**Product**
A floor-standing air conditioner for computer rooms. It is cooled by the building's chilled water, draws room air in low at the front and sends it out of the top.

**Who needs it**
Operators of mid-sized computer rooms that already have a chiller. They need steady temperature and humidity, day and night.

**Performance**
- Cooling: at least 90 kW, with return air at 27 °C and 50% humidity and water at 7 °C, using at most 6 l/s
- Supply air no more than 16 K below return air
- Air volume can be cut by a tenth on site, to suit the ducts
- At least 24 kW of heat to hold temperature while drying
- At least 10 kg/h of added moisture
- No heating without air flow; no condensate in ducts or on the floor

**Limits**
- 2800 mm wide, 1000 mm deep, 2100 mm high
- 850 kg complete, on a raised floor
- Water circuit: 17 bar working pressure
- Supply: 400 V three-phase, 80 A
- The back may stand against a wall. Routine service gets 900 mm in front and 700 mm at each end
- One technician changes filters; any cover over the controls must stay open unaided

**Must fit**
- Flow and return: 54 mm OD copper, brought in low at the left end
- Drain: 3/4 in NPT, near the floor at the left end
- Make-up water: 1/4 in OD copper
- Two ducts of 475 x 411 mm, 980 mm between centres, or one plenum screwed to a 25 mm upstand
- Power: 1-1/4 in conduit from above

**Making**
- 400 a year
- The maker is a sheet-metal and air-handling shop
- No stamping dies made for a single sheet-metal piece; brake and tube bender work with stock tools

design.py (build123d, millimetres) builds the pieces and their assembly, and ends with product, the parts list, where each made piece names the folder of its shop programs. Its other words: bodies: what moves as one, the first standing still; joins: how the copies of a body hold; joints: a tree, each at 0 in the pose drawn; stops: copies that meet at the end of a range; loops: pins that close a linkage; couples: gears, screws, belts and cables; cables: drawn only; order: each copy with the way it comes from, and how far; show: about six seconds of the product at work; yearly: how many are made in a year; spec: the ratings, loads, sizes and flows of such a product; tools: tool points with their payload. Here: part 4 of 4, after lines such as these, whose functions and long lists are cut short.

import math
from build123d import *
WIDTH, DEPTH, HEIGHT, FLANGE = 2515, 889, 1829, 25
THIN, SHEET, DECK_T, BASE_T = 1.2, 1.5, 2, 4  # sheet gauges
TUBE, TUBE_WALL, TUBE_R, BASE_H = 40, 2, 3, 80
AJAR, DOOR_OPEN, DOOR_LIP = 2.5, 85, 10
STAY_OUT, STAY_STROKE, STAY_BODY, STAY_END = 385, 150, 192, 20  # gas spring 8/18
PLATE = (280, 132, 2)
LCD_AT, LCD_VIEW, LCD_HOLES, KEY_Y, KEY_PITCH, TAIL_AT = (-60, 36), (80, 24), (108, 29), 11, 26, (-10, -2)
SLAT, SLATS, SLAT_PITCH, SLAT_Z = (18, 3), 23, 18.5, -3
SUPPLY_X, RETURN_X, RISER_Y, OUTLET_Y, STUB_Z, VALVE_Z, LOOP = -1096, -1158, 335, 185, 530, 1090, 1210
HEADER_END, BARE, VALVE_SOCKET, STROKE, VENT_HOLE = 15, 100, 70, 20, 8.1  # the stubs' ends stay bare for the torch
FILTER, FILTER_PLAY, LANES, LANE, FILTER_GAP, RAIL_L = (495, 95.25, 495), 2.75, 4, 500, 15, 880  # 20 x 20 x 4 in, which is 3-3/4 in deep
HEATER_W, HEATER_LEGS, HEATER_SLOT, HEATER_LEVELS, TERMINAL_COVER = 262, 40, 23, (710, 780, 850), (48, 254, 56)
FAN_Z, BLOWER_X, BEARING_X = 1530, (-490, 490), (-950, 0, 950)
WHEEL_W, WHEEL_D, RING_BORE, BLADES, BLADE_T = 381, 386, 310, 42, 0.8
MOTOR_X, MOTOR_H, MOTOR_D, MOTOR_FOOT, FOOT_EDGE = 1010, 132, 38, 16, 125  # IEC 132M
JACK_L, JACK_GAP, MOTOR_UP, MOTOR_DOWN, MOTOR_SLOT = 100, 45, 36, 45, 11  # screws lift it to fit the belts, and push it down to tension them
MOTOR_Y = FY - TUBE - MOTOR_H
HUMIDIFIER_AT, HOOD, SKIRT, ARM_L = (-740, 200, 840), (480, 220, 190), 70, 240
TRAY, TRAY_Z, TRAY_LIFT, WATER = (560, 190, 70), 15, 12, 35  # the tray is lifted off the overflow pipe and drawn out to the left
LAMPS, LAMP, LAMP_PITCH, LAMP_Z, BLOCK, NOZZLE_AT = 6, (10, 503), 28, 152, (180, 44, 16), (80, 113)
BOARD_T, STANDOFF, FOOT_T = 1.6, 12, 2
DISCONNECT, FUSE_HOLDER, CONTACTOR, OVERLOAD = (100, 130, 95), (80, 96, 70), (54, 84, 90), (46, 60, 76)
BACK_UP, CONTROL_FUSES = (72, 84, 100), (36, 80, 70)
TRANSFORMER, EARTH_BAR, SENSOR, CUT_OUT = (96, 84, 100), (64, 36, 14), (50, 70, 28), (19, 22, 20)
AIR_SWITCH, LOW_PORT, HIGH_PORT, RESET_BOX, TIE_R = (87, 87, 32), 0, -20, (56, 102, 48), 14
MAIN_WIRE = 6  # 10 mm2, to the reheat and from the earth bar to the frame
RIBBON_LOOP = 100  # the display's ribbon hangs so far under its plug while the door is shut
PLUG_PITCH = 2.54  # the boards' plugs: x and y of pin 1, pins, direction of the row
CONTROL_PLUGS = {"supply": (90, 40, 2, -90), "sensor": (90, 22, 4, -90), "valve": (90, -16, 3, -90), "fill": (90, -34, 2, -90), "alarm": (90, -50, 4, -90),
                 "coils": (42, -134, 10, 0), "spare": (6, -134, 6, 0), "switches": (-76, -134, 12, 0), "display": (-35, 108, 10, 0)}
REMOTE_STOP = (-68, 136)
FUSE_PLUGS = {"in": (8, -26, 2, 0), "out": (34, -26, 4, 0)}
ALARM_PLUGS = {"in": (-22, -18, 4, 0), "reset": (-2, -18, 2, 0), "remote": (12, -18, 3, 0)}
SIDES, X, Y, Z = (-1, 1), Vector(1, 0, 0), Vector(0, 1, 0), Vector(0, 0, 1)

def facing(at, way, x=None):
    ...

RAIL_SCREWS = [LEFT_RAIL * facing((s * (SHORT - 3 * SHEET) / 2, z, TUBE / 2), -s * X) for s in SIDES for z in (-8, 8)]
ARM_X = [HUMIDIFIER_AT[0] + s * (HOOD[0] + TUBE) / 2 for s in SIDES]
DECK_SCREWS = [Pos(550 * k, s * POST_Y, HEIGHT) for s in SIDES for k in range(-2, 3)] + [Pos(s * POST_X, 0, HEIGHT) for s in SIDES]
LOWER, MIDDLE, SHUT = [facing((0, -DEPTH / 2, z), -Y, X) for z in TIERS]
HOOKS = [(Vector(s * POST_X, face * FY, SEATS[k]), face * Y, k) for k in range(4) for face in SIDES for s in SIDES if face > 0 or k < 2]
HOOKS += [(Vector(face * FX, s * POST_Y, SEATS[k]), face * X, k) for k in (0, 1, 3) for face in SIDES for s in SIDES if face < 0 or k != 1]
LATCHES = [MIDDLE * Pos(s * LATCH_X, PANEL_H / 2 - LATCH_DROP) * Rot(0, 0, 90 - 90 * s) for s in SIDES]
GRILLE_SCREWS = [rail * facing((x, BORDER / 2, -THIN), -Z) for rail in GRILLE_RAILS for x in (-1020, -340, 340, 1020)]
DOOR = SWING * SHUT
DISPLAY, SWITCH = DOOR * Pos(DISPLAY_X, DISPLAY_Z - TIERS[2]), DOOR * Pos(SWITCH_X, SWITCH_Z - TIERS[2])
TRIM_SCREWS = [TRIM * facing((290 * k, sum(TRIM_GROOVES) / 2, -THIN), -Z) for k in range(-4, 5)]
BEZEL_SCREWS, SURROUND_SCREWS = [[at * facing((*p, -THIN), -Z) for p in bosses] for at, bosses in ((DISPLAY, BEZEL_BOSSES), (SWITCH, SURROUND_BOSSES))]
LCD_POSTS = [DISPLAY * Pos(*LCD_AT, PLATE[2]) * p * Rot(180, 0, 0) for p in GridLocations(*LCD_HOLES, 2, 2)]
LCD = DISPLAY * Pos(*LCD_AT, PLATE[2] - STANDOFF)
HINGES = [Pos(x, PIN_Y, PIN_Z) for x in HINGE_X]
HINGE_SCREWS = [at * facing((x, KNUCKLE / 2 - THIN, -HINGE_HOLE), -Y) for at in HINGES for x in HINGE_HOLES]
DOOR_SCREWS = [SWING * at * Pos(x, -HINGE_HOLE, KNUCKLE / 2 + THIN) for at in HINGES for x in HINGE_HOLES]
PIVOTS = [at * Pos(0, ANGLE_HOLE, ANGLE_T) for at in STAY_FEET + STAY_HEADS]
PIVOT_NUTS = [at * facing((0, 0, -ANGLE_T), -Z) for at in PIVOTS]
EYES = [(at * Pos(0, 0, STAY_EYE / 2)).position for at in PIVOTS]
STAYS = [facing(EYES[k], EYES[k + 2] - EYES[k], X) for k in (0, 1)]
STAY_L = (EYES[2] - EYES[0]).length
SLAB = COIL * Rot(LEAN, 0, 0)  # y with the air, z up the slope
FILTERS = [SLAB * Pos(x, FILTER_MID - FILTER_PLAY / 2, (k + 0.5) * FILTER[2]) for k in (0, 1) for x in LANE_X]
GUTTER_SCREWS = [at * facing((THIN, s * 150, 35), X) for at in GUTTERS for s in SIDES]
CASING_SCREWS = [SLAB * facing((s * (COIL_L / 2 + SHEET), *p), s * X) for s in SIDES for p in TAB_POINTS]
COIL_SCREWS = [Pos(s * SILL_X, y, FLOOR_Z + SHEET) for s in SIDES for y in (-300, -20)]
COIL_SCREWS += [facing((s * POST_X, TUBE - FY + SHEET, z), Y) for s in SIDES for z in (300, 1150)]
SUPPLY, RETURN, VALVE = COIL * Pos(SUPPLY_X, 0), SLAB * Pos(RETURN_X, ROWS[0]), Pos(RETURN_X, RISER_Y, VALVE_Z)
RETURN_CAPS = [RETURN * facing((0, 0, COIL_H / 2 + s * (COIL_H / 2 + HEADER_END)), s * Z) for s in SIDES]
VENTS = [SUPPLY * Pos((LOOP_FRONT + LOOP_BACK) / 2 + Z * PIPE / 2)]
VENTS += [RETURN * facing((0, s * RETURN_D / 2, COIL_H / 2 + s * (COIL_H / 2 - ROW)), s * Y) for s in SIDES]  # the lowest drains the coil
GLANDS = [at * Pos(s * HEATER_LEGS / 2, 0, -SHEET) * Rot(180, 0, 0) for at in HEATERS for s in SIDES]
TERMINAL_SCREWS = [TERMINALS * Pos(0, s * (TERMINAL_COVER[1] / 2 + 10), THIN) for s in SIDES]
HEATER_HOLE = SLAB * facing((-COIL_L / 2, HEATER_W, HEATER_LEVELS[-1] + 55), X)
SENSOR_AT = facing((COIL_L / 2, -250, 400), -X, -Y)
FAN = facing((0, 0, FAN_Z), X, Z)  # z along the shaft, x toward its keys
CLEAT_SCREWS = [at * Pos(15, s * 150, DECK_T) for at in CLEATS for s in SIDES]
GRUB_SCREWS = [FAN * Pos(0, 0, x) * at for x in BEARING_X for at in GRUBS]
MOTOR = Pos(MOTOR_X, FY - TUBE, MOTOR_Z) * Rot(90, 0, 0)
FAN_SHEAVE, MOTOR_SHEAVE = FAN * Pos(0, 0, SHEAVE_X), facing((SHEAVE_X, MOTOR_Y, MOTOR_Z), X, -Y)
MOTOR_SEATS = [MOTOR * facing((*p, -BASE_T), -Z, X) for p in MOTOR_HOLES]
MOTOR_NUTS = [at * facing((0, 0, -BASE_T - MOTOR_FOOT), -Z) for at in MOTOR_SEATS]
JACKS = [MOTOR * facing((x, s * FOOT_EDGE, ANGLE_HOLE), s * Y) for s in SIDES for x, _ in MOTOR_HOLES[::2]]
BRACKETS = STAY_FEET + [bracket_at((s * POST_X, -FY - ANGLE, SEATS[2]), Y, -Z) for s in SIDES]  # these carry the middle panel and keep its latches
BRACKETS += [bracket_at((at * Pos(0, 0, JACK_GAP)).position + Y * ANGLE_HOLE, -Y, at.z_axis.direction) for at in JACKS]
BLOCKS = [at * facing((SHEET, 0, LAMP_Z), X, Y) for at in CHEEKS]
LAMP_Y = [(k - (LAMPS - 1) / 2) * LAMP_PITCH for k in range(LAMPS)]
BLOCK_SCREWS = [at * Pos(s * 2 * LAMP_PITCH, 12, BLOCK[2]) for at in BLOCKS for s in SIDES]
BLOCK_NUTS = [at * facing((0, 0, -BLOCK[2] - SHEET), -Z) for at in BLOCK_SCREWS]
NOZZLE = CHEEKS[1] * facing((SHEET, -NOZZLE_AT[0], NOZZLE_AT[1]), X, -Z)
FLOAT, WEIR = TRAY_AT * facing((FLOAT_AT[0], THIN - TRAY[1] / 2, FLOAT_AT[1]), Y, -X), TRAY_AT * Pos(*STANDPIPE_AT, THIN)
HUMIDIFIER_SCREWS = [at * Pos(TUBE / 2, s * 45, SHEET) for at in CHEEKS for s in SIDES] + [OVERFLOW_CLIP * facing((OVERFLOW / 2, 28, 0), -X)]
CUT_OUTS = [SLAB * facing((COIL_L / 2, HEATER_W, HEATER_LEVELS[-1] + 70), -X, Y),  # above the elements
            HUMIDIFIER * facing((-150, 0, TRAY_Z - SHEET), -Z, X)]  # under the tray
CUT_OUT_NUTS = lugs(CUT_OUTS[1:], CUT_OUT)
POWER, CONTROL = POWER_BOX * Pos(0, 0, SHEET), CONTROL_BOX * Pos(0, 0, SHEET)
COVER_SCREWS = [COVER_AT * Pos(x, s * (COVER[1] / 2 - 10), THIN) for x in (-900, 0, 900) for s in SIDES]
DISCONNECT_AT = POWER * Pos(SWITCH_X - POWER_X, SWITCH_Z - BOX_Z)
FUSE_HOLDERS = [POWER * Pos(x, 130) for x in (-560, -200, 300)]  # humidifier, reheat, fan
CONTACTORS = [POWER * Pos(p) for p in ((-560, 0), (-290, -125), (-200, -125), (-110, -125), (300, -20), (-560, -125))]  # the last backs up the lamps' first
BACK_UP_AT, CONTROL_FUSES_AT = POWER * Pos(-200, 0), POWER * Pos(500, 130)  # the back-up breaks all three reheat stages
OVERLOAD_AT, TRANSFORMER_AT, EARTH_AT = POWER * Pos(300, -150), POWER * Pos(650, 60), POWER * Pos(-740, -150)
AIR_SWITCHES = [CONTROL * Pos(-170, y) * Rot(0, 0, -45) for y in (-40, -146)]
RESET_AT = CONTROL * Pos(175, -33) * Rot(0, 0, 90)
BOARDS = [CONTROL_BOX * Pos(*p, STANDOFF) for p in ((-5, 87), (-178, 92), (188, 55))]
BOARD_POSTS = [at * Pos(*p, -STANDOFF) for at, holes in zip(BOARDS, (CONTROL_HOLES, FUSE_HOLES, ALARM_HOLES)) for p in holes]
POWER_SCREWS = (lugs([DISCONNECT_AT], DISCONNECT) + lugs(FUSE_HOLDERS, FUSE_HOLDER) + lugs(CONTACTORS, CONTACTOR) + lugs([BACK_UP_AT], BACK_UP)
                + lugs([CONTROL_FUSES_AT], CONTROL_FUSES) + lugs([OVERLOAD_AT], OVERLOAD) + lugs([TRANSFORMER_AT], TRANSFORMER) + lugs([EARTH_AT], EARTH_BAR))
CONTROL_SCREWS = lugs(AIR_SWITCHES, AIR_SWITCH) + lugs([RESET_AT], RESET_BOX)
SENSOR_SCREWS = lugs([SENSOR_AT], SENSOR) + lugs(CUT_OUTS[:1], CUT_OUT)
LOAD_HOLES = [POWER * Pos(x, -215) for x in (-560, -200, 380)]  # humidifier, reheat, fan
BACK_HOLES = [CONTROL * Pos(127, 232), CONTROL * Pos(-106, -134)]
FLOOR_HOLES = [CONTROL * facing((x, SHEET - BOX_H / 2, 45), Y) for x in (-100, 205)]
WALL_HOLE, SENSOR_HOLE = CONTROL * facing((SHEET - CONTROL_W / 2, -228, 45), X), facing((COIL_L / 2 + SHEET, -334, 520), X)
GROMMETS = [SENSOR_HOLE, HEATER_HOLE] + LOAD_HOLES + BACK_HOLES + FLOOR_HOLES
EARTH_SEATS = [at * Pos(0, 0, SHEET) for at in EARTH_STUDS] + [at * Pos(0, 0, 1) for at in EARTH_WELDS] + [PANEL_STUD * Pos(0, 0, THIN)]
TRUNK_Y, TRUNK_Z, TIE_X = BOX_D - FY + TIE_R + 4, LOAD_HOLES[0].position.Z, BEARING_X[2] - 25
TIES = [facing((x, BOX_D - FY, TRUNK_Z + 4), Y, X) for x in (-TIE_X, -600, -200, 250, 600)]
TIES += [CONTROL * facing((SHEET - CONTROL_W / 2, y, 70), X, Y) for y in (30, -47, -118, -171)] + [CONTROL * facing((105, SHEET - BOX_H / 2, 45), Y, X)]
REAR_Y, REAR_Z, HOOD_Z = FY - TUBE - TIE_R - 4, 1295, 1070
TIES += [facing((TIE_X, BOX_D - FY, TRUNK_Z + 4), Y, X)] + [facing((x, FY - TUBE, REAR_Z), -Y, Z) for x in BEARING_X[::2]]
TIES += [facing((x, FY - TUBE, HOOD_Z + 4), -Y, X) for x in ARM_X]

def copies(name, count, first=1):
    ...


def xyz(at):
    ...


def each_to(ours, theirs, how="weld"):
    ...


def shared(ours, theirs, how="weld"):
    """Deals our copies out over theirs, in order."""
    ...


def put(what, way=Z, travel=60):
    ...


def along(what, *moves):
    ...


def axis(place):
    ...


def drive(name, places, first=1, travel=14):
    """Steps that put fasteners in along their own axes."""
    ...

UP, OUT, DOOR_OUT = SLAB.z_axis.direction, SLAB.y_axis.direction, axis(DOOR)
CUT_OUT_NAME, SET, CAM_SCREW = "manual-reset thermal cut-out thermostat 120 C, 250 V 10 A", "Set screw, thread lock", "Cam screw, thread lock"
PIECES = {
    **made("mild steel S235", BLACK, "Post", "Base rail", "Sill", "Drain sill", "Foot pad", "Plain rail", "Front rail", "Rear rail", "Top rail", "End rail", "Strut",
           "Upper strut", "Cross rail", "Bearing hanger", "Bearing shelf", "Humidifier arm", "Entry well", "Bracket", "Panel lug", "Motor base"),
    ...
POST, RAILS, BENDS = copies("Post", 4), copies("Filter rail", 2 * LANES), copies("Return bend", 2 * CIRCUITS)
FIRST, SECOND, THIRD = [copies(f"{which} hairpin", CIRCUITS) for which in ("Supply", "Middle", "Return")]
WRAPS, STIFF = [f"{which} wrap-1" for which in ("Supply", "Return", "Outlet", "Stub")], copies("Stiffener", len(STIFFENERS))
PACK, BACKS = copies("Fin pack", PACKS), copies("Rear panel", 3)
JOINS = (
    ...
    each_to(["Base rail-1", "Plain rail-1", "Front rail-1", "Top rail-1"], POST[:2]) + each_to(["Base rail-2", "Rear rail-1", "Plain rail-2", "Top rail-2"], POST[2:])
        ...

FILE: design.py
    + [["Water tray-1", "Tray shelf-1", "rests"], ["Standpipe-1", "Standpipe seat-1", "rests"]]
    + each_to(copies("Filter", LANES), ["Coil foot-1"], "rests") + [[a, b, "rests"] for b, a, _ in shared(RAILS, copies("Filter", LANES))]
)


def blower_steps(k):
    """Each wheel is balanced on an arbor after welding, to G 6.3, with clips on its blades"""
    n, pair = k + 1, 2 * k + 1
    wheel = [put(f"Wheel disc-{n}"), put(f"Wheel hub-{n}", X), put(copies("Wheel blade", BLADES, k * BLADES + 1), X, 200),
             put(f"Wheel ring-{pair}", -X, 10), put(f"Wheel ring-{pair + 1}", X, 10), put(f"{SET}-{n}", Z, 20)]  # the screw is tightened once the key is in
    scroll = [put(f"Scroll wrap-{n}")]
    for side, cleat, way in ((pair, pair + 1, -X), (pair + 1, pair, X)):
        scroll += [put(f"Scroll side-{side}", way), put([f"Inlet bell-{side}", f"Cleat-{cleat}"], way)]
    return [{"group": f"wheel {n}", "steps": wheel}, {"group": f"scroll {n}", "steps": scroll}]

def tier_screws(tier):
    names = [(name, out) for name, (_, out, k) in zip(copies("Panel screw", len(HOOKS)), HOOKS) if k == tier]
    return [put(group, Z, 15) for way in (X, -X, Y, -Y) if (group := [name for name, out in names if out == way])]


def earth(n):
    return [put(f"Earth {part}-{n}", axis(EARTH_SEATS[n - 1]), 15) for part in ("washer", "nut")]


def hang(name, glued, out):
    return [{"group": name.lower(), "steps": [put(name), *[put(piece, -out) for piece in glued]]}, along(f"@{name.lower()}", LIFT, out * 60)]


LIFT = Z * 8  # takes a panel off its pegs
ORDER = [
    put(copies("Foot pad", 6)), put(copies("Base rail", 2)), put(copies("Sill", 2)), put(POST), put(["Drain sill-1", "Sill-3"], Z, 100), put("Floor-1", Z, 1800),
    put(["Plain rail-1", "Front rail-1"], -Y), put("Power box-1", -Y, 150), put("Control box-1", -Y, 150), put("Entry well-1"), put("Top rail-1"),
    put("Strut-4", Y), put("Rear rail-1", Y), put(copies("Strut", 3) + ["Motor base-1"], Y), put("Plain rail-2", Y), put(copies("Upper strut", 3), Y), put("Top rail-2"),
    put(copies("End rail", 2) + copies("Cross rail", 3)), put(copies("Bearing hanger", 6), -Z), put(copies("Bearing shelf", 3), -Z), put(copies("Humidifier arm", 2), -Y),
    *drive("Panel lug", [facing(at, out) for at, out, _ in HOOKS], travel=30), put(copies("Bracket", len(BRACKETS)), -Y, 30),
    put(copies("Board standoff", len(BOARD_POSTS)), Y, 20), put(copies("Earth stud", 2), Y, 20), put("Earth weld stud-3", -X),
    {"group": "pan", "steps": [put("Drain pan-1"), put("Coil foot-1"), put("Pan end-1", -X), put("Pan end-2", X), put("Pan stand-1", -Y)]},
    {"group": "rack", "steps": [put(copies("Filter beam", 2)), put(RAILS[::2], OUT), put(RAILS[1::2], OUT, 110), put(copies("Filter blank", 2), OUT)]},
    {"group": "coil", "steps": [  # the hairpins are laced through the fins and expanded, and then brazed
        put("Left end sheet-1"), put("Earth stud-3", -X, 20), *[put(pack, X) for pack in PACK], put("Right end sheet-1", X), put(FIRST + SECOND + THIRD, X, 2300),
        put(BENDS, -X), put("Supply header-1", -X, 120), put("Return header-1", -X, 120), put("Return stub-1", OUT, 30),
        put("Header cap-1", -UP, 30), *drive("Return cap", RETURN_CAPS, travel=30), *drive("Air vent", VENTS),
        {"group": "riser", "steps": [put(["Valve body-1", "Valve plug-1"]), put("Supply stub-1", -Z), {"put": WRAPS[3:], "in_place": "wound"}, put("Pipe clip-1", -Z, 150)]},
        {"group": "top", "steps": [put("Top blank-1"), put(copies("Element support", 2), OUT)]},
        put("@riser", -Z), put("@top", UP, 400), put("@rack", -OUT, 20), put("@pan", -Z, 200), *drive("Casing screw", CASING_SCREWS),
        {"put": WRAPS[:3], "in_place": "wound"}, put(copies("Reheat element", 3), X, 2200), *drive("Element nut", GLANDS, travel=35), *drive("Terminal boot", GLANDS, travel=20),
        put("Air sensor-1", -X), *drive("Sensor screw", SENSOR_SCREWS[:2]), put("Thermal cut-out-1", -X), *drive("Sensor screw", SENSOR_SCREWS[2:], 3),
        put(copies("Grommet", 2), X, 10), *earth(3),
        put("Terminal cover-1", -X), *drive("Terminal screw", TERMINAL_SCREWS)]},
    along("@coil", Z * 25, -X * 2600), *drive("Coil screw", COIL_SCREWS[:4]), put("Clip screw-1", Y),
    *[along(copies("Coil screw", 2, n), Y * 14, s * X * 100) for n, s in zip((5, 7), SIDES)],
    put("Gutter-1", -X, 200), put("Gutter-2", X, 200), *drive("Gutter screw", GUTTER_SCREWS),
    {"group": "drain", "steps": [put("Trap-1"), put("Drain adapter-1", -X)]}, put("@drain", -Z, 150),
    {"group": "overflow", "steps": [put("Overflow pipe-1"), put("Overflow clip-1")]}, put("@overflow", -X, 250),
    {"group": "hood", "steps": [
        put("Tray shelf-1"), put("Humidifier cheek-1", X), put("Humidifier cheek-2", -X), *drive("Block nut", BLOCK_NUTS), put("Reflector-1"),
        put(copies("Cut-out stud", 2), -Z), put("Earth weld stud-2", -X), put("Pan cut-out-1", -Z), *drive("Cut-out washer", CUT_OUT_NUTS), *drive("Cut-out nut", CUT_OUT_NUTS)]},
    along("@hood", Z * 300, X * 130, Z * 800), *drive("Humidifier screw", HUMIDIFIER_SCREWS), *earth(5),
    put("Fill solenoid-1", -X), along("Fitting nut-2", X * 25, -Z * 50, -X * 300), put("Feed tube-1", -X, 20),
    put("Left rail-1", -X), *[along(copies("Rail screw", 2, n + 1), axis(RAIL_SCREWS[n]) * 14, X * 16, Z * 40, -X * 100) for n in (0, 2)], put("Lamp block-1", X),
    # Lamps, left block and tray go in from the left end, as they do in service
    put(copies("Quartz lamp", LAMPS), -X, 800), put("Lamp block-2", -X, 30), *drive("Block screw", BLOCK_SCREWS, travel=25),
    {"group": "standpipe", "steps": [put("Standpipe-1"), {"put": ["Standpipe ring-1"], "in_place": "opened"}]},
    {"group": "tray", "steps": [put("Water tray-1"), put("Tray end-1", -X), put("Tray end-2", X), put("Standpipe seat-1", -Z),
                                put("Float switch-1", Y, 20), put("Fitting nut-1", -Y, 20), put("@standpipe", Z, 20)]},
    along("@tray", Z * (TRAY_LIFT - 3), -X * 800),
    {"group": "motor", "steps": [put(["Motor-1", "Motor shaft-1"]), put("Motor sheave-1", X, 90), put(f"{SET}-4", -Y, 20)]},
    put("@motor", X, 700), *drive("Motor bolt", MOTOR_SEATS, travel=45), *drive("Motor washer", MOTOR_NUTS, travel=17), *drive("Motor nut", MOTOR_NUTS, travel=15),
    *[step for n, at in [*enumerate(JACKS, 1)][::-1] for step in (
        {"group": f"jack {n}", "steps": [put(f"Jack screw-{n}"), put(f"Jack nut-{n}", -axis(at))]}, put(f"@jack {n}", axis(at), JACK_GAP + 10))],
    *blower_steps(0), *blower_steps(1),
    {"group": "deck", "steps": [put("Deck-1"), put(["@scroll 1", "@scroll 2"], -Z), *drive("Cleat screw", CLEAT_SCREWS)]},
    put("@deck", Z, 650), *drive("Deck screw", DECK_SCREWS),
    *[along(f"@wheel {n}", Y * 150, Z * 550) for n in (1, 2)], *[put([f"Pillow block-{n}", f"Bearing ring-{n}"], X, 70) for n in (1, 2, 3)],
    put("Fan shaft-1", X, 2100), *[along(f"Key-{n}", X * 60, Z * 20, X * 250) for n in (1, 2)], put("Key-3"), put("Fan sheave-1", X, 90), put(f"{SET}-3", Z, 20),
    *[along(copies(f"Bearing {part}", 6), Z * up, -X * 80, Y * 600) for part, up in (("washer", 85), ("bolt", 120), ("nut", -30))],
    *[along(f"Grub screw-{k + 1}", axis(at) * 7, X * 30, Z * 30, Y * 500) for k, at in enumerate(GRUB_SCREWS)],
    {"put": copies("Belt", 2), "in_place": "wound"},  # endless belts, slipped over the rims with the motor raised
    put(["Disconnect-1", "Disconnect handle-1"], -Y, 150),
    put(copies("Fuse holder", 2) + copies("Contactor", 6) + copies("Air switch", 2)
        + [f"{name}-1" for name in ("Reheat fuse holder", "Control fuse holder", "Back-up contactor", "Overload relay", "Transformer", "Earth terminal", "Reset box",
                                    "Control board", "Fuse board", "Alarm board")], -Y, 150),
    *drive("Power screw", POWER_SCREWS), *drive("Control screw", CONTROL_SCREWS), *drive("Board screw", BOARD_POSTS), *drive("Grommet", GROMMETS[2:], 3),
    put("Wall grommet-1", X, 10), put("Entry plug-1"), *drive("Cable tie", TIES[:11]), along(copies("Cable tie", 4, 12), -Y * 5, X * 60, Y * 120),
    *earth(1), *earth(2), *earth(6), put("Power cover-1", -Y), *drive("Cover screw", COVER_SCREWS),
    put(copies("Filter", LANES), UP, 1100), put(copies("Filter", LANES, LANES + 1), UP, 600),
    *tier_screws(0),
    *hang("End panel-1", copies("Lining", 3, 13) + ["End gasket-1"], X), *hang("Pipe panel-1", copies("Pipe seal", 2) + ["Pipe lining-1", "Pipe gasket-1"], -X),
    {"group": "lower", "steps": [
        {"group": "grille", "steps": [put(STIFF), put(copies("Grille blade", SLATS), X, 2200), put("Grille rail-1"), put("Grille rail-2", -Z),
                                      put("Grille stile-1", -X), put("Grille stile-2", X), put("Mullion-1", -Y)]},
        put("Lower panel-1"), put("@grille", -Y), *drive("Grille screw", GRILLE_SCREWS)]},
    along("@lower", LIFT, -Y * 60),
    *hang("Rear panel-1", copies("Lining", 3) + ["Rear gasket-1"], Y), *tier_screws(1), *hang("Service panel-1", copies("Lining", 2, 16) + ["Service gasket-1"], -X),
    *[step for n in (2, 3) for step in hang(f"Rear panel-{n}", copies("Lining", 3, 3 * n - 2) + [f"Rear gasket-{n}"], Y) + tier_screws(n)],
    {"group": "middle", "steps": [
        put("Middle panel-1"), put("Earth stud-4"), *earth(7), put(copies("Lining", 3, 10), Y), *[put([f"Latch barrel-{n}", f"Latch plug-{n}"], -Y) for n in (1, 2)],
        *[put(copies(name, 2), Y, 20) for name in ("Latch nut", "Latch cam", "Cam washer", CAM_SCREW)]]},
    put("@middle", UP, 100),  # it is hung with its latches open, and they are then turned shut
    *[put([f"Fixed leaf-{n}", f"Door leaf-{n}"], -Y) for n in (1, 2)], *drive("Hinge screw", HINGE_SCREWS),
    {"group": "door", "steps": [
        put("Door-1"), put(copies("Door stile", 2), -DOOR_OUT), put(copies("Door bracket", 2) + ["Earth weld stud-1"], -DOOR_OUT), *earth(4),
        put("Trim-1", DOOR_OUT), *drive("Trim screw", TRIM_SCREWS),
        {"group": "display", "steps": [put("Display plate-1"), put(copies("LCD standoff", 4), DOOR_OUT), put("Keypad-1", DOOR_OUT), put("LCD-1", -DOOR_OUT),
                                       *drive("LCD screw", LCD_POSTS)]},
        put("@display", DOOR_OUT), put(["Display bezel-1", "Switch surround-1"], DOOR_OUT), *drive("Bezel screw", BEZEL_SCREWS), *drive("Surround screw", SURROUND_SCREWS),
        *[put([f"Stay tube-{n}", f"Stay rod-{n}"], -DOOR_OUT) for n in (1, 2)], *drive("Stay pivot", PIVOTS[2:], 3, 21), *drive("Pivot nut", PIVOT_NUTS[2:], 3, 7)]},
    put("@door", DOOR_OUT, 100), *drive("Door screw", DOOR_SCREWS),
    *[along(f"Stay pivot-{n}", s * X * 21, Y * 5, s * X * 50) for n, s in enumerate(SIDES, 1)],
    *[along(f"Pivot nut-{n}", -s * X * 7, -Z * 25, Y * 4, s * X * 90) for n, s in enumerate(SIDES, 1)],
]

OPENED, PANEL_LIFT = {"door": DOOR_OPEN - AJAR}, 620
UNLATCHED = {**OPENED, "latch 1": 90, "latch 2": 90}
BODIES = {
    "frame": [],  # the lower filters slide out after the upper ones, and the motor slides on its base to set the belts
    "door": ["Door-1", "Trim-1", "Display bezel-1", "Display plate-1", "Keypad-1", "LCD-1", "Switch surround-1", "Earth weld stud-1", "Earth washer-4", "Earth nut-4"]
    + copies("Door bracket", 2) + copies("Door stile", 2) + copies("Door leaf", 2) + copies("Stay pivot", 2, 3) + copies("Pivot nut", 2, 3) + copies("LCD standoff", 4)
    + copies("LCD screw", 4) + copies("Trim screw", len(TRIM_SCREWS)) + copies("Bezel screw", len(BEZEL_SCREWS)) + copies("Surround screw", len(SURROUND_SCREWS))
    + copies("Door screw", len(DOOR_SCREWS)),
    **{f"stay {part} {n}": [f"Stay {part}-{n}"] for n in (1, 2) for part in ("rod", "tube")},
    "middle panel": ["Middle panel-1", "Earth stud-4", "Earth washer-7", "Earth nut-7"] + copies("Lining", 3, 10) + copies("Latch barrel", 2) + copies("Latch nut", 2),
    **{f"latch {n}": [f"{part}-{n}" for part in ("Latch plug", "Latch cam", "Cam washer", CAM_SCREW)] for n in (1, 2)},
    **{f"filter {n}": [f"Filter-{LANES + n}"] for n in range(1, LANES + 1)},
    "handle": ["Disconnect handle-1"],
    "valve": ["Valve plug-1"],
    "motor": ["Motor shaft-1", "Motor sheave-1", f"{SET}-4"],
    "fans": ["Fan shaft-1", "Fan sheave-1"] + copies("Wheel blade", 2 * BLADES) + copies("Wheel ring", 4) + copies("Wheel disc", 2) + copies("Wheel hub", 2)
    + copies("Key", 3) + copies(SET, 3) + copies("Bearing ring", 3) + copies("Grub screw", len(GRUB_SCREWS)),
}


def joint(name, kind, on, at, way, **more):
    return {"name": name, "type": kind, "on": on, "moves": name, "at": xyz(at), "axis": xyz(way), **more}

JOINTS = [
    joint("door", "hinge", "frame", HINGES[0], -X, range=[-AJAR, DOOR_OPEN - AJAR], holds_by=["Stay tube-1", "Stay rod-1"]),
    *[joint(f"stay rod {n}", "hinge", "frame", EYES[n - 1], X) for n in (1, 2)],
    *[joint(f"stay tube {n}", "slide", f"stay rod {n}", EYES[n + 1], axis(STAYS[n - 1]), range=[round(STAY_OUT - STAY_L - s, 1) for s in (STAY_STROKE, 0)]) for n in (1, 2)],
    joint("middle panel", "slide", "frame", MIDDLE, UP, range=[0, PANEL_LIFT], comes_out=True, holds_by="hand", after=UNLATCHED),
    *[joint(f"latch {n}", "hinge", "middle panel", LATCHES[n - 1], Y * SIDES[n - 1], range=[0, 90], holds_by=[f"Latch barrel-{n}", f"Latch plug-{n}"]) for n in (1, 2)],
    *[joint(f"filter {n}", "slide", "frame", FILTERS[LANES + n - 1], UP, range=[0, FILTER[2]], comes_out=True, holds_by="hand",
            after={**UNLATCHED, "middle panel": PANEL_LIFT}) for n in range(1, LANES + 1)],
    joint("handle", "hinge", "frame", DISCONNECT_AT, Y, range=[0, 90], holds_by=["Disconnect-1", "Disconnect handle-1"]),
    joint("valve", "slide", "frame", VALVE, Y, range=[0, STROKE], holds_by=["Valve body-1", "Valve plug-1"]),
    joint("motor", "hinge", "frame", MOTOR_SHEAVE, X),
    joint("fans", "hinge", "frame", FAN, X),
]


# ======== Wiring
def abreast(place, count, pitch):
    return [place * Pos((k - (count - 1) / 2) * pitch, 0) for k in range(count)]


def poles(place, size, count, side):
    return abreast(place * Pos(0, side * (size[1] / 2 - 8), size[2] - 6), count, size[0] / count)


def plug(board, x, y, count, turn):
    return [board * Pos(x, y, BOARD_T) * Rot(0, 0, turn) * Pos(k * PLUG_PITCH, 0) for k in range(count)]


def within(place, *points):
    return [(place * Pos(p)).position for p in points]


def through(hole):
    return within(hole, (0, 0, 22), (0, 0, -20))


def across(x, z):
    """From the back of the boxes to an upper strut, and down through its tie."""
    return [(x, TRUNK_Y, z), (x, REAR_Y, z), (x, REAR_Y, REAR_Z - 30)]


def cable(d, finish, points, moving=0, body="door"):
    """Straight runs with round corners; the last points may go with a moving body."""
    stops = []
    for k, p in enumerate(points):
        for q, s in [(points[n], n - k) for n in (k - 1, k + 1) if 0 <= n < len(points)]:
            way, back = (q - p).normalized(), min(15, (q - p).length / 3) * (0 < k < len(points) - 1)
            stops.append([body if k >= len(points) - moving else "frame", xyz(p + way * back), xyz(way * s)])
    return {"d": d, "finish": f"{finish} plastic", "through": stops}


def loom(d, colours, starts, way, ends, first=0, **on_body):
    """A wire from each start to each end, side by side along the way."""
    wires, wide = [], 4 if d < 3 else 3
    for k, (a, b) in enumerate(zip(starts, ends)):
        u, v = [d * (n - (wide - 1) / 2) for n in divmod((first + k) % wide**2, wide)]
        run = [Vector(p) + Vector(u, v, (u + v) / 2) for p in way]
        wires.append(cable(d, colours[k % len(colours)], within(a, (0, 0, 0), (0, 0, 20)) + run + within(b, (0, 0, 20), (0, 0, 0)), **on_body))
    return wires


PHASES, SIGNAL, FEEDS, EARTH, HOSE = ("brown", "black", "grey"), ("orange", "orange", "red", "purple"), ("red",), ("green",), "#a08838"
MAIN, FUSED, ALARM = [{name: plug(board, *at) for name, at in plugs.items()} for board, plugs in zip(BOARDS, (CONTROL_PLUGS, FUSE_PLUGS, ALARM_PLUGS))]
LINE, LOAD = [[poles(at, CONTACTOR, 4, side) for at in CONTACTORS] for side in (1, -1)]  # the fourth pole is the coil
FUSE_IN, FUSE_OUT = [[poles(at, FUSE_HOLDER, 3, side) for at in FUSE_HOLDERS] for side in (1, -1)]
BACK_UP_IN, BACK_UP_OUT = [poles(BACK_UP_AT, BACK_UP, 4, side) for side in (1, -1)]
CONTROL_IN, CONTROL_OUT = [poles(CONTROL_FUSES_AT, CONTROL_FUSES, 2, side) for side in (1, -1)]
TRIP_IN, TRIP_OUT = [poles(OVERLOAD_AT, OVERLOAD, 4, side) for side in (1, -1)]
EARTHS, STUDS = poles(EARTH_AT, EARTH_BAR, 4, -1), [at * Pos(4.8, 0, 1) for at in EARTH_SEATS]
SWITCHES = [MAIN["switches"][k:k + 2] for k in range(0, 12, 2)]  # air flow, filter, float, reheat cut-out, lamp cut-out, overload
SIGNAL_Z, DROP_X, DROP_W = TRUNK_Z + 11, -1020, HEATER_W + 70
HOOD_X, LAMP_X, HOOD_HIGH = BEARING_X[0] - 6, BEARING_X[0] + 5, HOOD_Z + 11  # signal and lamp wires lie side by side in the ties
TO_POWER = within(CONTROL, (20, -180, 45), (-110, -228, 45)) + through(WALL_HOLE) + within(POWER, (760, -228, 112))
TO_CABINET = through(BACK_HOLES[1]) + [(BACK_HOLES[1].position.X, TRUNK_Y, SIGNAL_Z)]
TO_HOOD = across(HOOD_X, SIGNAL_Z) + [(HOOD_X, REAR_Y, HOOD_HIGH)]  # the wires come down behind the hood
TO_LAMPS = through(LOAD_HOLES[0]) + across(LAMP_X, TRUNK_Z) + [(LAMP_X, REAR_Y, HOOD_Z)]
TO_HEATERS = through(LOAD_HOLES[1]) + [(DROP_X, TRUNK_Y, TRUNK_Z)] + within(SLAB, (DROP_X, DROP_W, 1030))
TO_MOTOR = through(LOAD_HOLES[2]) + across(BEARING_X[2], TRUNK_Z) + [(900, MOTOR_Y, REAR_Z - 20)]  # with slack for the motor to slide
MOTOR_LEADS = abreast(MOTOR * facing((-110, 188, MOTOR_H), Y, X), 4, 10)
LAMP_FEEDS = [abreast(at * facing((0, BLOCK[1] / 2, BLOCK[2] / 2), Y, X), 3, 2 * LAMP_PITCH) for at in BLOCKS]
TO_SENSOR = through(FLOOR_HOLES[1]) + [(FLOOR_HOLES[1].position.X, -334, 520)] + through(SENSOR_HOLE)
CABLES = [
    # 400 V
    *[w for k in range(3) for w in loom(MAIN_WIRE, PHASES, poles(DISCONNECT_AT, DISCONNECT, 3, -1),
                                        within(POWER, (-780, -90, 105), (-780, 215, 100)) + within(FUSE_HOLDERS[k], (0, 85, 100)), FUSE_IN[k], 3 * k)],
    *loom(3, PHASES, FUSE_OUT[0] + FUSE_OUT[2] + LOAD[4][:3] + LOAD[0][:3], [], LINE[0][:3] + LINE[4][:3] + TRIP_IN[:3] + LINE[5][:3]),
    *loom(MAIN_WIRE, PHASES, FUSE_OUT[1], [], BACK_UP_IN[:3]),
    *loom(4, PHASES, 2 * BACK_UP_OUT[:3], [], [at for k in (1, 2, 3) for at in LINE[k][:2]]),
    *loom(3, PHASES[1:], FUSE_IN[2][1:], [], CONTROL_IN),
    *loom(3, PHASES[1:], CONTROL_OUT, within(TRANSFORMER_AT, (-70, 34, 114)), poles(TRANSFORMER_AT, TRANSFORMER, 2, 1)),
    *loom(4, PHASES, TRIP_OUT[:3], TO_MOTOR, MOTOR_LEADS),
    *[w for k in range(3) for w in loom(4, PHASES[k:] + PHASES, LOAD[k + 1][:2], TO_HEATERS + through(HEATER_HOLE) + within(HEATER_HOLE, (0, 0, -46)),
                                        [at * Pos(0, 0, 26.5) for at in GLANDS[2 * k:2 * k + 2]], 2 * k)],
    *[w for k, x in enumerate((ARM_X[1] + TUBE / 2, DROP_X)) for w in loom(3, PHASES, LOAD[5][:3], TO_LAMPS + [(x, y, HOOD_Z) for y in (REAR_Y, 270)], LAMP_FEEDS[k], 3 * k)],
    *[cable(2, "white", within(LAMP_FEEDS[k][(n // 2 + k) % 3], (0, 0, 0), (0, 0, 8))  # glass-braided leads to the contacts; two lamps lie between each pair of phases
            + within(at, *[(y * (1 - 2 * k), up, out) for up, out in ((BLOCK[1] / 2 + 8, BLOCK[2] + 10), (0, BLOCK[2] + 10), (0, (LAMP[1] - HOOD[0]) / 2 - SHEET))]))
      for k, at in enumerate(BLOCKS) for n, y in enumerate(LAMP_Y)],
    # Earth: the welded frame, motor, coil casing, humidifier, door, and the middle panel with slack to lift it off
    *loom(MAIN_WIRE, EARTH, EARTHS[3:], [], STUDS[:1]),
    *loom(4, EARTH, EARTHS[:1], within(POWER, (-720, -235, 60), (330, -235, 60)) + TO_MOTOR, MOTOR_LEADS[3:], 3),
    *loom(4, EARTH, EARTHS[1:2], within(POWER, (-720, -225, 60), (-250, -225, 60)) + TO_HEATERS, STUDS[2:3], 6),
    *loom(3, EARTH, EARTHS[2:3], within(POWER, (-700, -215, 60)) + TO_LAMPS + [(DROP_X, y, HOOD_Z) for y in (REAR_Y, 130)], STUDS[4:5], 6),
    *loom(3, EARTH, STUDS[1:2], within(CONTROL, (175, 150, 90), (215, 235, 110), (215, 170, 118)) + within(DOOR, (1185, 255, -18)), STUDS[3:4], 4, moving=3),
    *loom(3, EARTH, STUDS[5:6], [(1165, -405, 730), (1140, -415, 730)], STUDS[6:], 4, moving=3, body="middle panel"),
    # 24 V
    *loom(1.8, FEEDS, FUSED["in"], within(TIES[5], (20, 0, TIE_R + 4)) + within(TIES[8], (-20, 0, TIE_R + 4)) + TO_POWER[2:] + within(POWER, (760, 0, 112)), poles(TRANSFORMER_AT, TRANSFORMER, 2, -1), 12),
    *loom(1.8, FEEDS, FUSED["out"][:2], within(CONTROL, (-112, 45, 50), (-112, 238, 50), (108, 238, 50), (108, 130, 45)), MAIN["supply"]),
    *[w for k, at in enumerate(CONTACTORS[:5]) for w in loom(1.8, SIGNAL, MAIN["coils"][2 * k:2 * k + 2], TO_POWER + within(POWER, (480, -90, 112)) + within(at, (36, -70, 112)),
                                                         (LINE[k][3], LOAD[k][3]), 2 * k)],
    *loom(1.8, SIGNAL, MAIN["spare"][:2], TO_POWER + within(POWER, (480, -90, 112)) + within(BACK_UP_AT, (60, -60, 112)), (BACK_UP_IN[3], BACK_UP_OUT[3]), 14),
    *loom(1.8, SIGNAL, (BACK_UP_IN[3], BACK_UP_OUT[3]), within(POWER, (-173, 0, 118), (-500, -125, 118)), (LINE[5][3], LOAD[5][3])),  # the lamps' back-up drops out with the reheat's
    cable(1.8, "red", within(BOARDS[0] * Pos(*REMOTE_STOP, BOARD_T), (0, 3, 4), (0, 16, 4), (-5, 16, 4), (-5, 3, 4))),  # a link, until the site wires its stop contact
    *loom(1.8, SIGNAL, SWITCHES[5], TO_POWER[1:], (TRIP_IN[3], TRIP_OUT[3]), 10),
    *[w for k, at in enumerate(AIR_SWITCHES) for w in loom(1.8, SIGNAL, SWITCHES[k], within(CONTROL, (-100, -70, 66)), abreast(at * Pos(0, -24, AIR_SWITCH[2] + 14), 2, 10), 2 * k)],
    *loom(1.8, SIGNAL, SWITCHES[2], TO_CABINET + TO_HOOD + [(-1035, y, z) for y, z in ((REAR_Y, HOOD_HIGH), (95, HOOD_HIGH), (85, 940))], abreast(FLOAT * facing((0, 0, -14), -Z, X), 2, 3)),
    *loom(1.8, FEEDS, SWITCHES[3], TO_CABINET + [(1000, TRUNK_Y, SIGNAL_Z)] + within(SLAB, (1000, DROP_W, 1030)), abreast(CUT_OUTS[0] * Pos(0, 0, CUT_OUT[2]), 2, 8), 2),
    *loom(1.8, FEEDS, SWITCHES[4], TO_CABINET + TO_HOOD + [(HOOD_X, REAR_Y, 810)], abreast(CUT_OUTS[1] * Pos(0, 0, CUT_OUT[2]), 2, 8), 4),
    *loom(1.8, SIGNAL, MAIN["fill"], within(CONTROL, (108, -20, 45), (60, -110, 45)) + TO_CABINET + TO_HOOD + [(-1035, REAR_Y, z) for z in (HOOD_HIGH, 955)],
          abreast(NOZZLE * facing((0, -53, 16), -Y, X), 2, 8), 6),
    *loom(1.8, ("grey",), MAIN["valve"], within(CONTROL, (108, 80, 45), (108, 225, 45)) + through(BACK_HOLES[0]) + [(BACK_HOLES[0].position.X, TRUNK_Y, SIGNAL_Z)]
          + across(HOOD_X, SIGNAL_Z) + [(DROP_X, 130, VALVE_Z + 120)], abreast(VALVE * Pos(0, -205, 55), 3, 6), 8),
    *loom(1.8, SIGNAL, MAIN["sensor"], within(CONTROL, (108, 60, 45), (100, -40, 45), (35, -165, 45)) + within(TIES[9], (-25, 0, TIE_R + 4), (25, 0, TIE_R + 4)) + TO_SENSOR + [(1000, -300, 480)],
          poles(SENSOR_AT, SENSOR, 2, 1) + poles(SENSOR_AT, SENSOR, 2, -1)),
    *loom(1.8, SIGNAL, MAIN["alarm"], within(CONTROL, (115, 25, 45)), ALARM["in"]),
    *loom(1.8, SIGNAL, ALARM["reset"], [], abreast(RESET_AT * facing((RESET_BOX[0] / 2, 10, 24), X), 2, 4)),
    *[cable(PLUG_PITCH, "light grey", within(a, (0, 0, 0), (0, 0, 45), (0, -RIBBON_LOOP, 45), (0, -RIBBON_LOOP, 95), (0, -20, 105)) + within(b, (0, 110, 10), (0, 0, 10), (0, 0, 0)), 3)
      for a, b in zip(MAIN["display"], abreast(LCD * Pos(0, 14, -BOARD_T) * Rot(0, 180, 0), 10, -PLUG_PITCH))],
    # The keypad's tail; the hoses of the air flow switch (from behind the coil) and of the filter switch (from before the filters, and behind the coil)
    *[cable(2, "blue", within(at, (0, 0, PLATE[2]), (0, 0, -22), (-22, 24, -22), (-22, 24, PLATE[2] - STANDOFF - BOARD_T)), 4) for at in abreast(DISPLAY * Pos(TAIL_AT), 6, 2)],
    *[cable(7, HOSE, within(AIR_SWITCHES[k] * Rot(0, 0, turn), (AIR_SWITCH[0] / 2 + 8, 0, 16), (AIR_SWITCH[0] / 2 + 30, 0, 24)) + way) for k, turn, way in (
        (0, LOW_PORT, within(CONTROL, (-95, -150, 62)) + through(FLOOR_HOLES[0] * Pos(4, 0))),
        (1, HIGH_PORT, within(CONTROL, (-60, -240, 30), (170, -240, 38)) + [Vector(p) + Y * 6 for p in TO_SENSOR]),
        (1, LOW_PORT, through(FLOOR_HOLES[0] * Pos(-4, 0))))],
]

product = {
    "name": "Upflow chilled water computer room air conditioner",
    "yearly": 400,
    "pieces": PIECES,
    "bodies": BODIES,
    "joins": JOINS,
    "joints": JOINTS,
    "stops": [{"joint": "door", "at": -AJAR, "between": ["Door-1", "Front rail-1"]}, {"joint": "valve", "at": STROKE, "between": ["Valve plug-1", "Valve body-1"]}],
    "loops": [{"between": [f"stay tube {n}", "door"], "at": xyz(EYES[n + 1]), "axis": [1, 0, 0]} for n in (1, 2)],
    "couples": [{"follows": "fans", "drive": "motor", "between": ["Fan sheave-1", "Motor sheave-1"], "belt": belt} for belt in copies("Belt", 2)],
    "order": ORDER,
    "show": [{"move": {"handle": 90}, "seconds": 0.6}, {"light": True, "seconds": 0.4}, {"move": {"motor": 1260, "valve": 10}, "seconds": 2, "steady": True},
             {"move": OPENED, "seconds": 1.2}, {"move": {"latch 1": 90, "latch 2": 90}, "seconds": 0.4}, {"move": {"middle panel": 300}, "seconds": 1}],
    "cables": CABLES,
    "spec": {
        "size": [WIDTH, None, HEIGHT + FLANGE], "grams": 770000, "volts": 400, "watts": 44000,
        "mates": [["Drain adapter-1", "NPT 3/4"], ["Supply stub-1", "copper tube 2-1/8 in"], ["Feed tube-1", "copper tube 1/4 in"]],
        "hot": {**dict.fromkeys(copies("Reheat element", 3), 350), **dict.fromkeys(copies("Quartz lamp", LAMPS), 600)},
        "air": {"in": [0, -1, 0], "watts": 100000, "rise": 14},
        "loop": {"of": "water", "lpm": 318, "bar": 17},
        "flows": [{"of": "water", "bar": 17, "in": [RETURN_X, RISER_Y, STUB_Z + 10], "out": [RETURN_X, OUTLET_Y, STUB_Z + 10],
                   "open": {"valve": 0}, "shut": {"valve": STROKE}, "bore": 10}],
        "swap": {"pull": xyz(UP), "grip": f"Filter-{LANES + 1}", "release": "latch 1", "tools": True},
    },
}
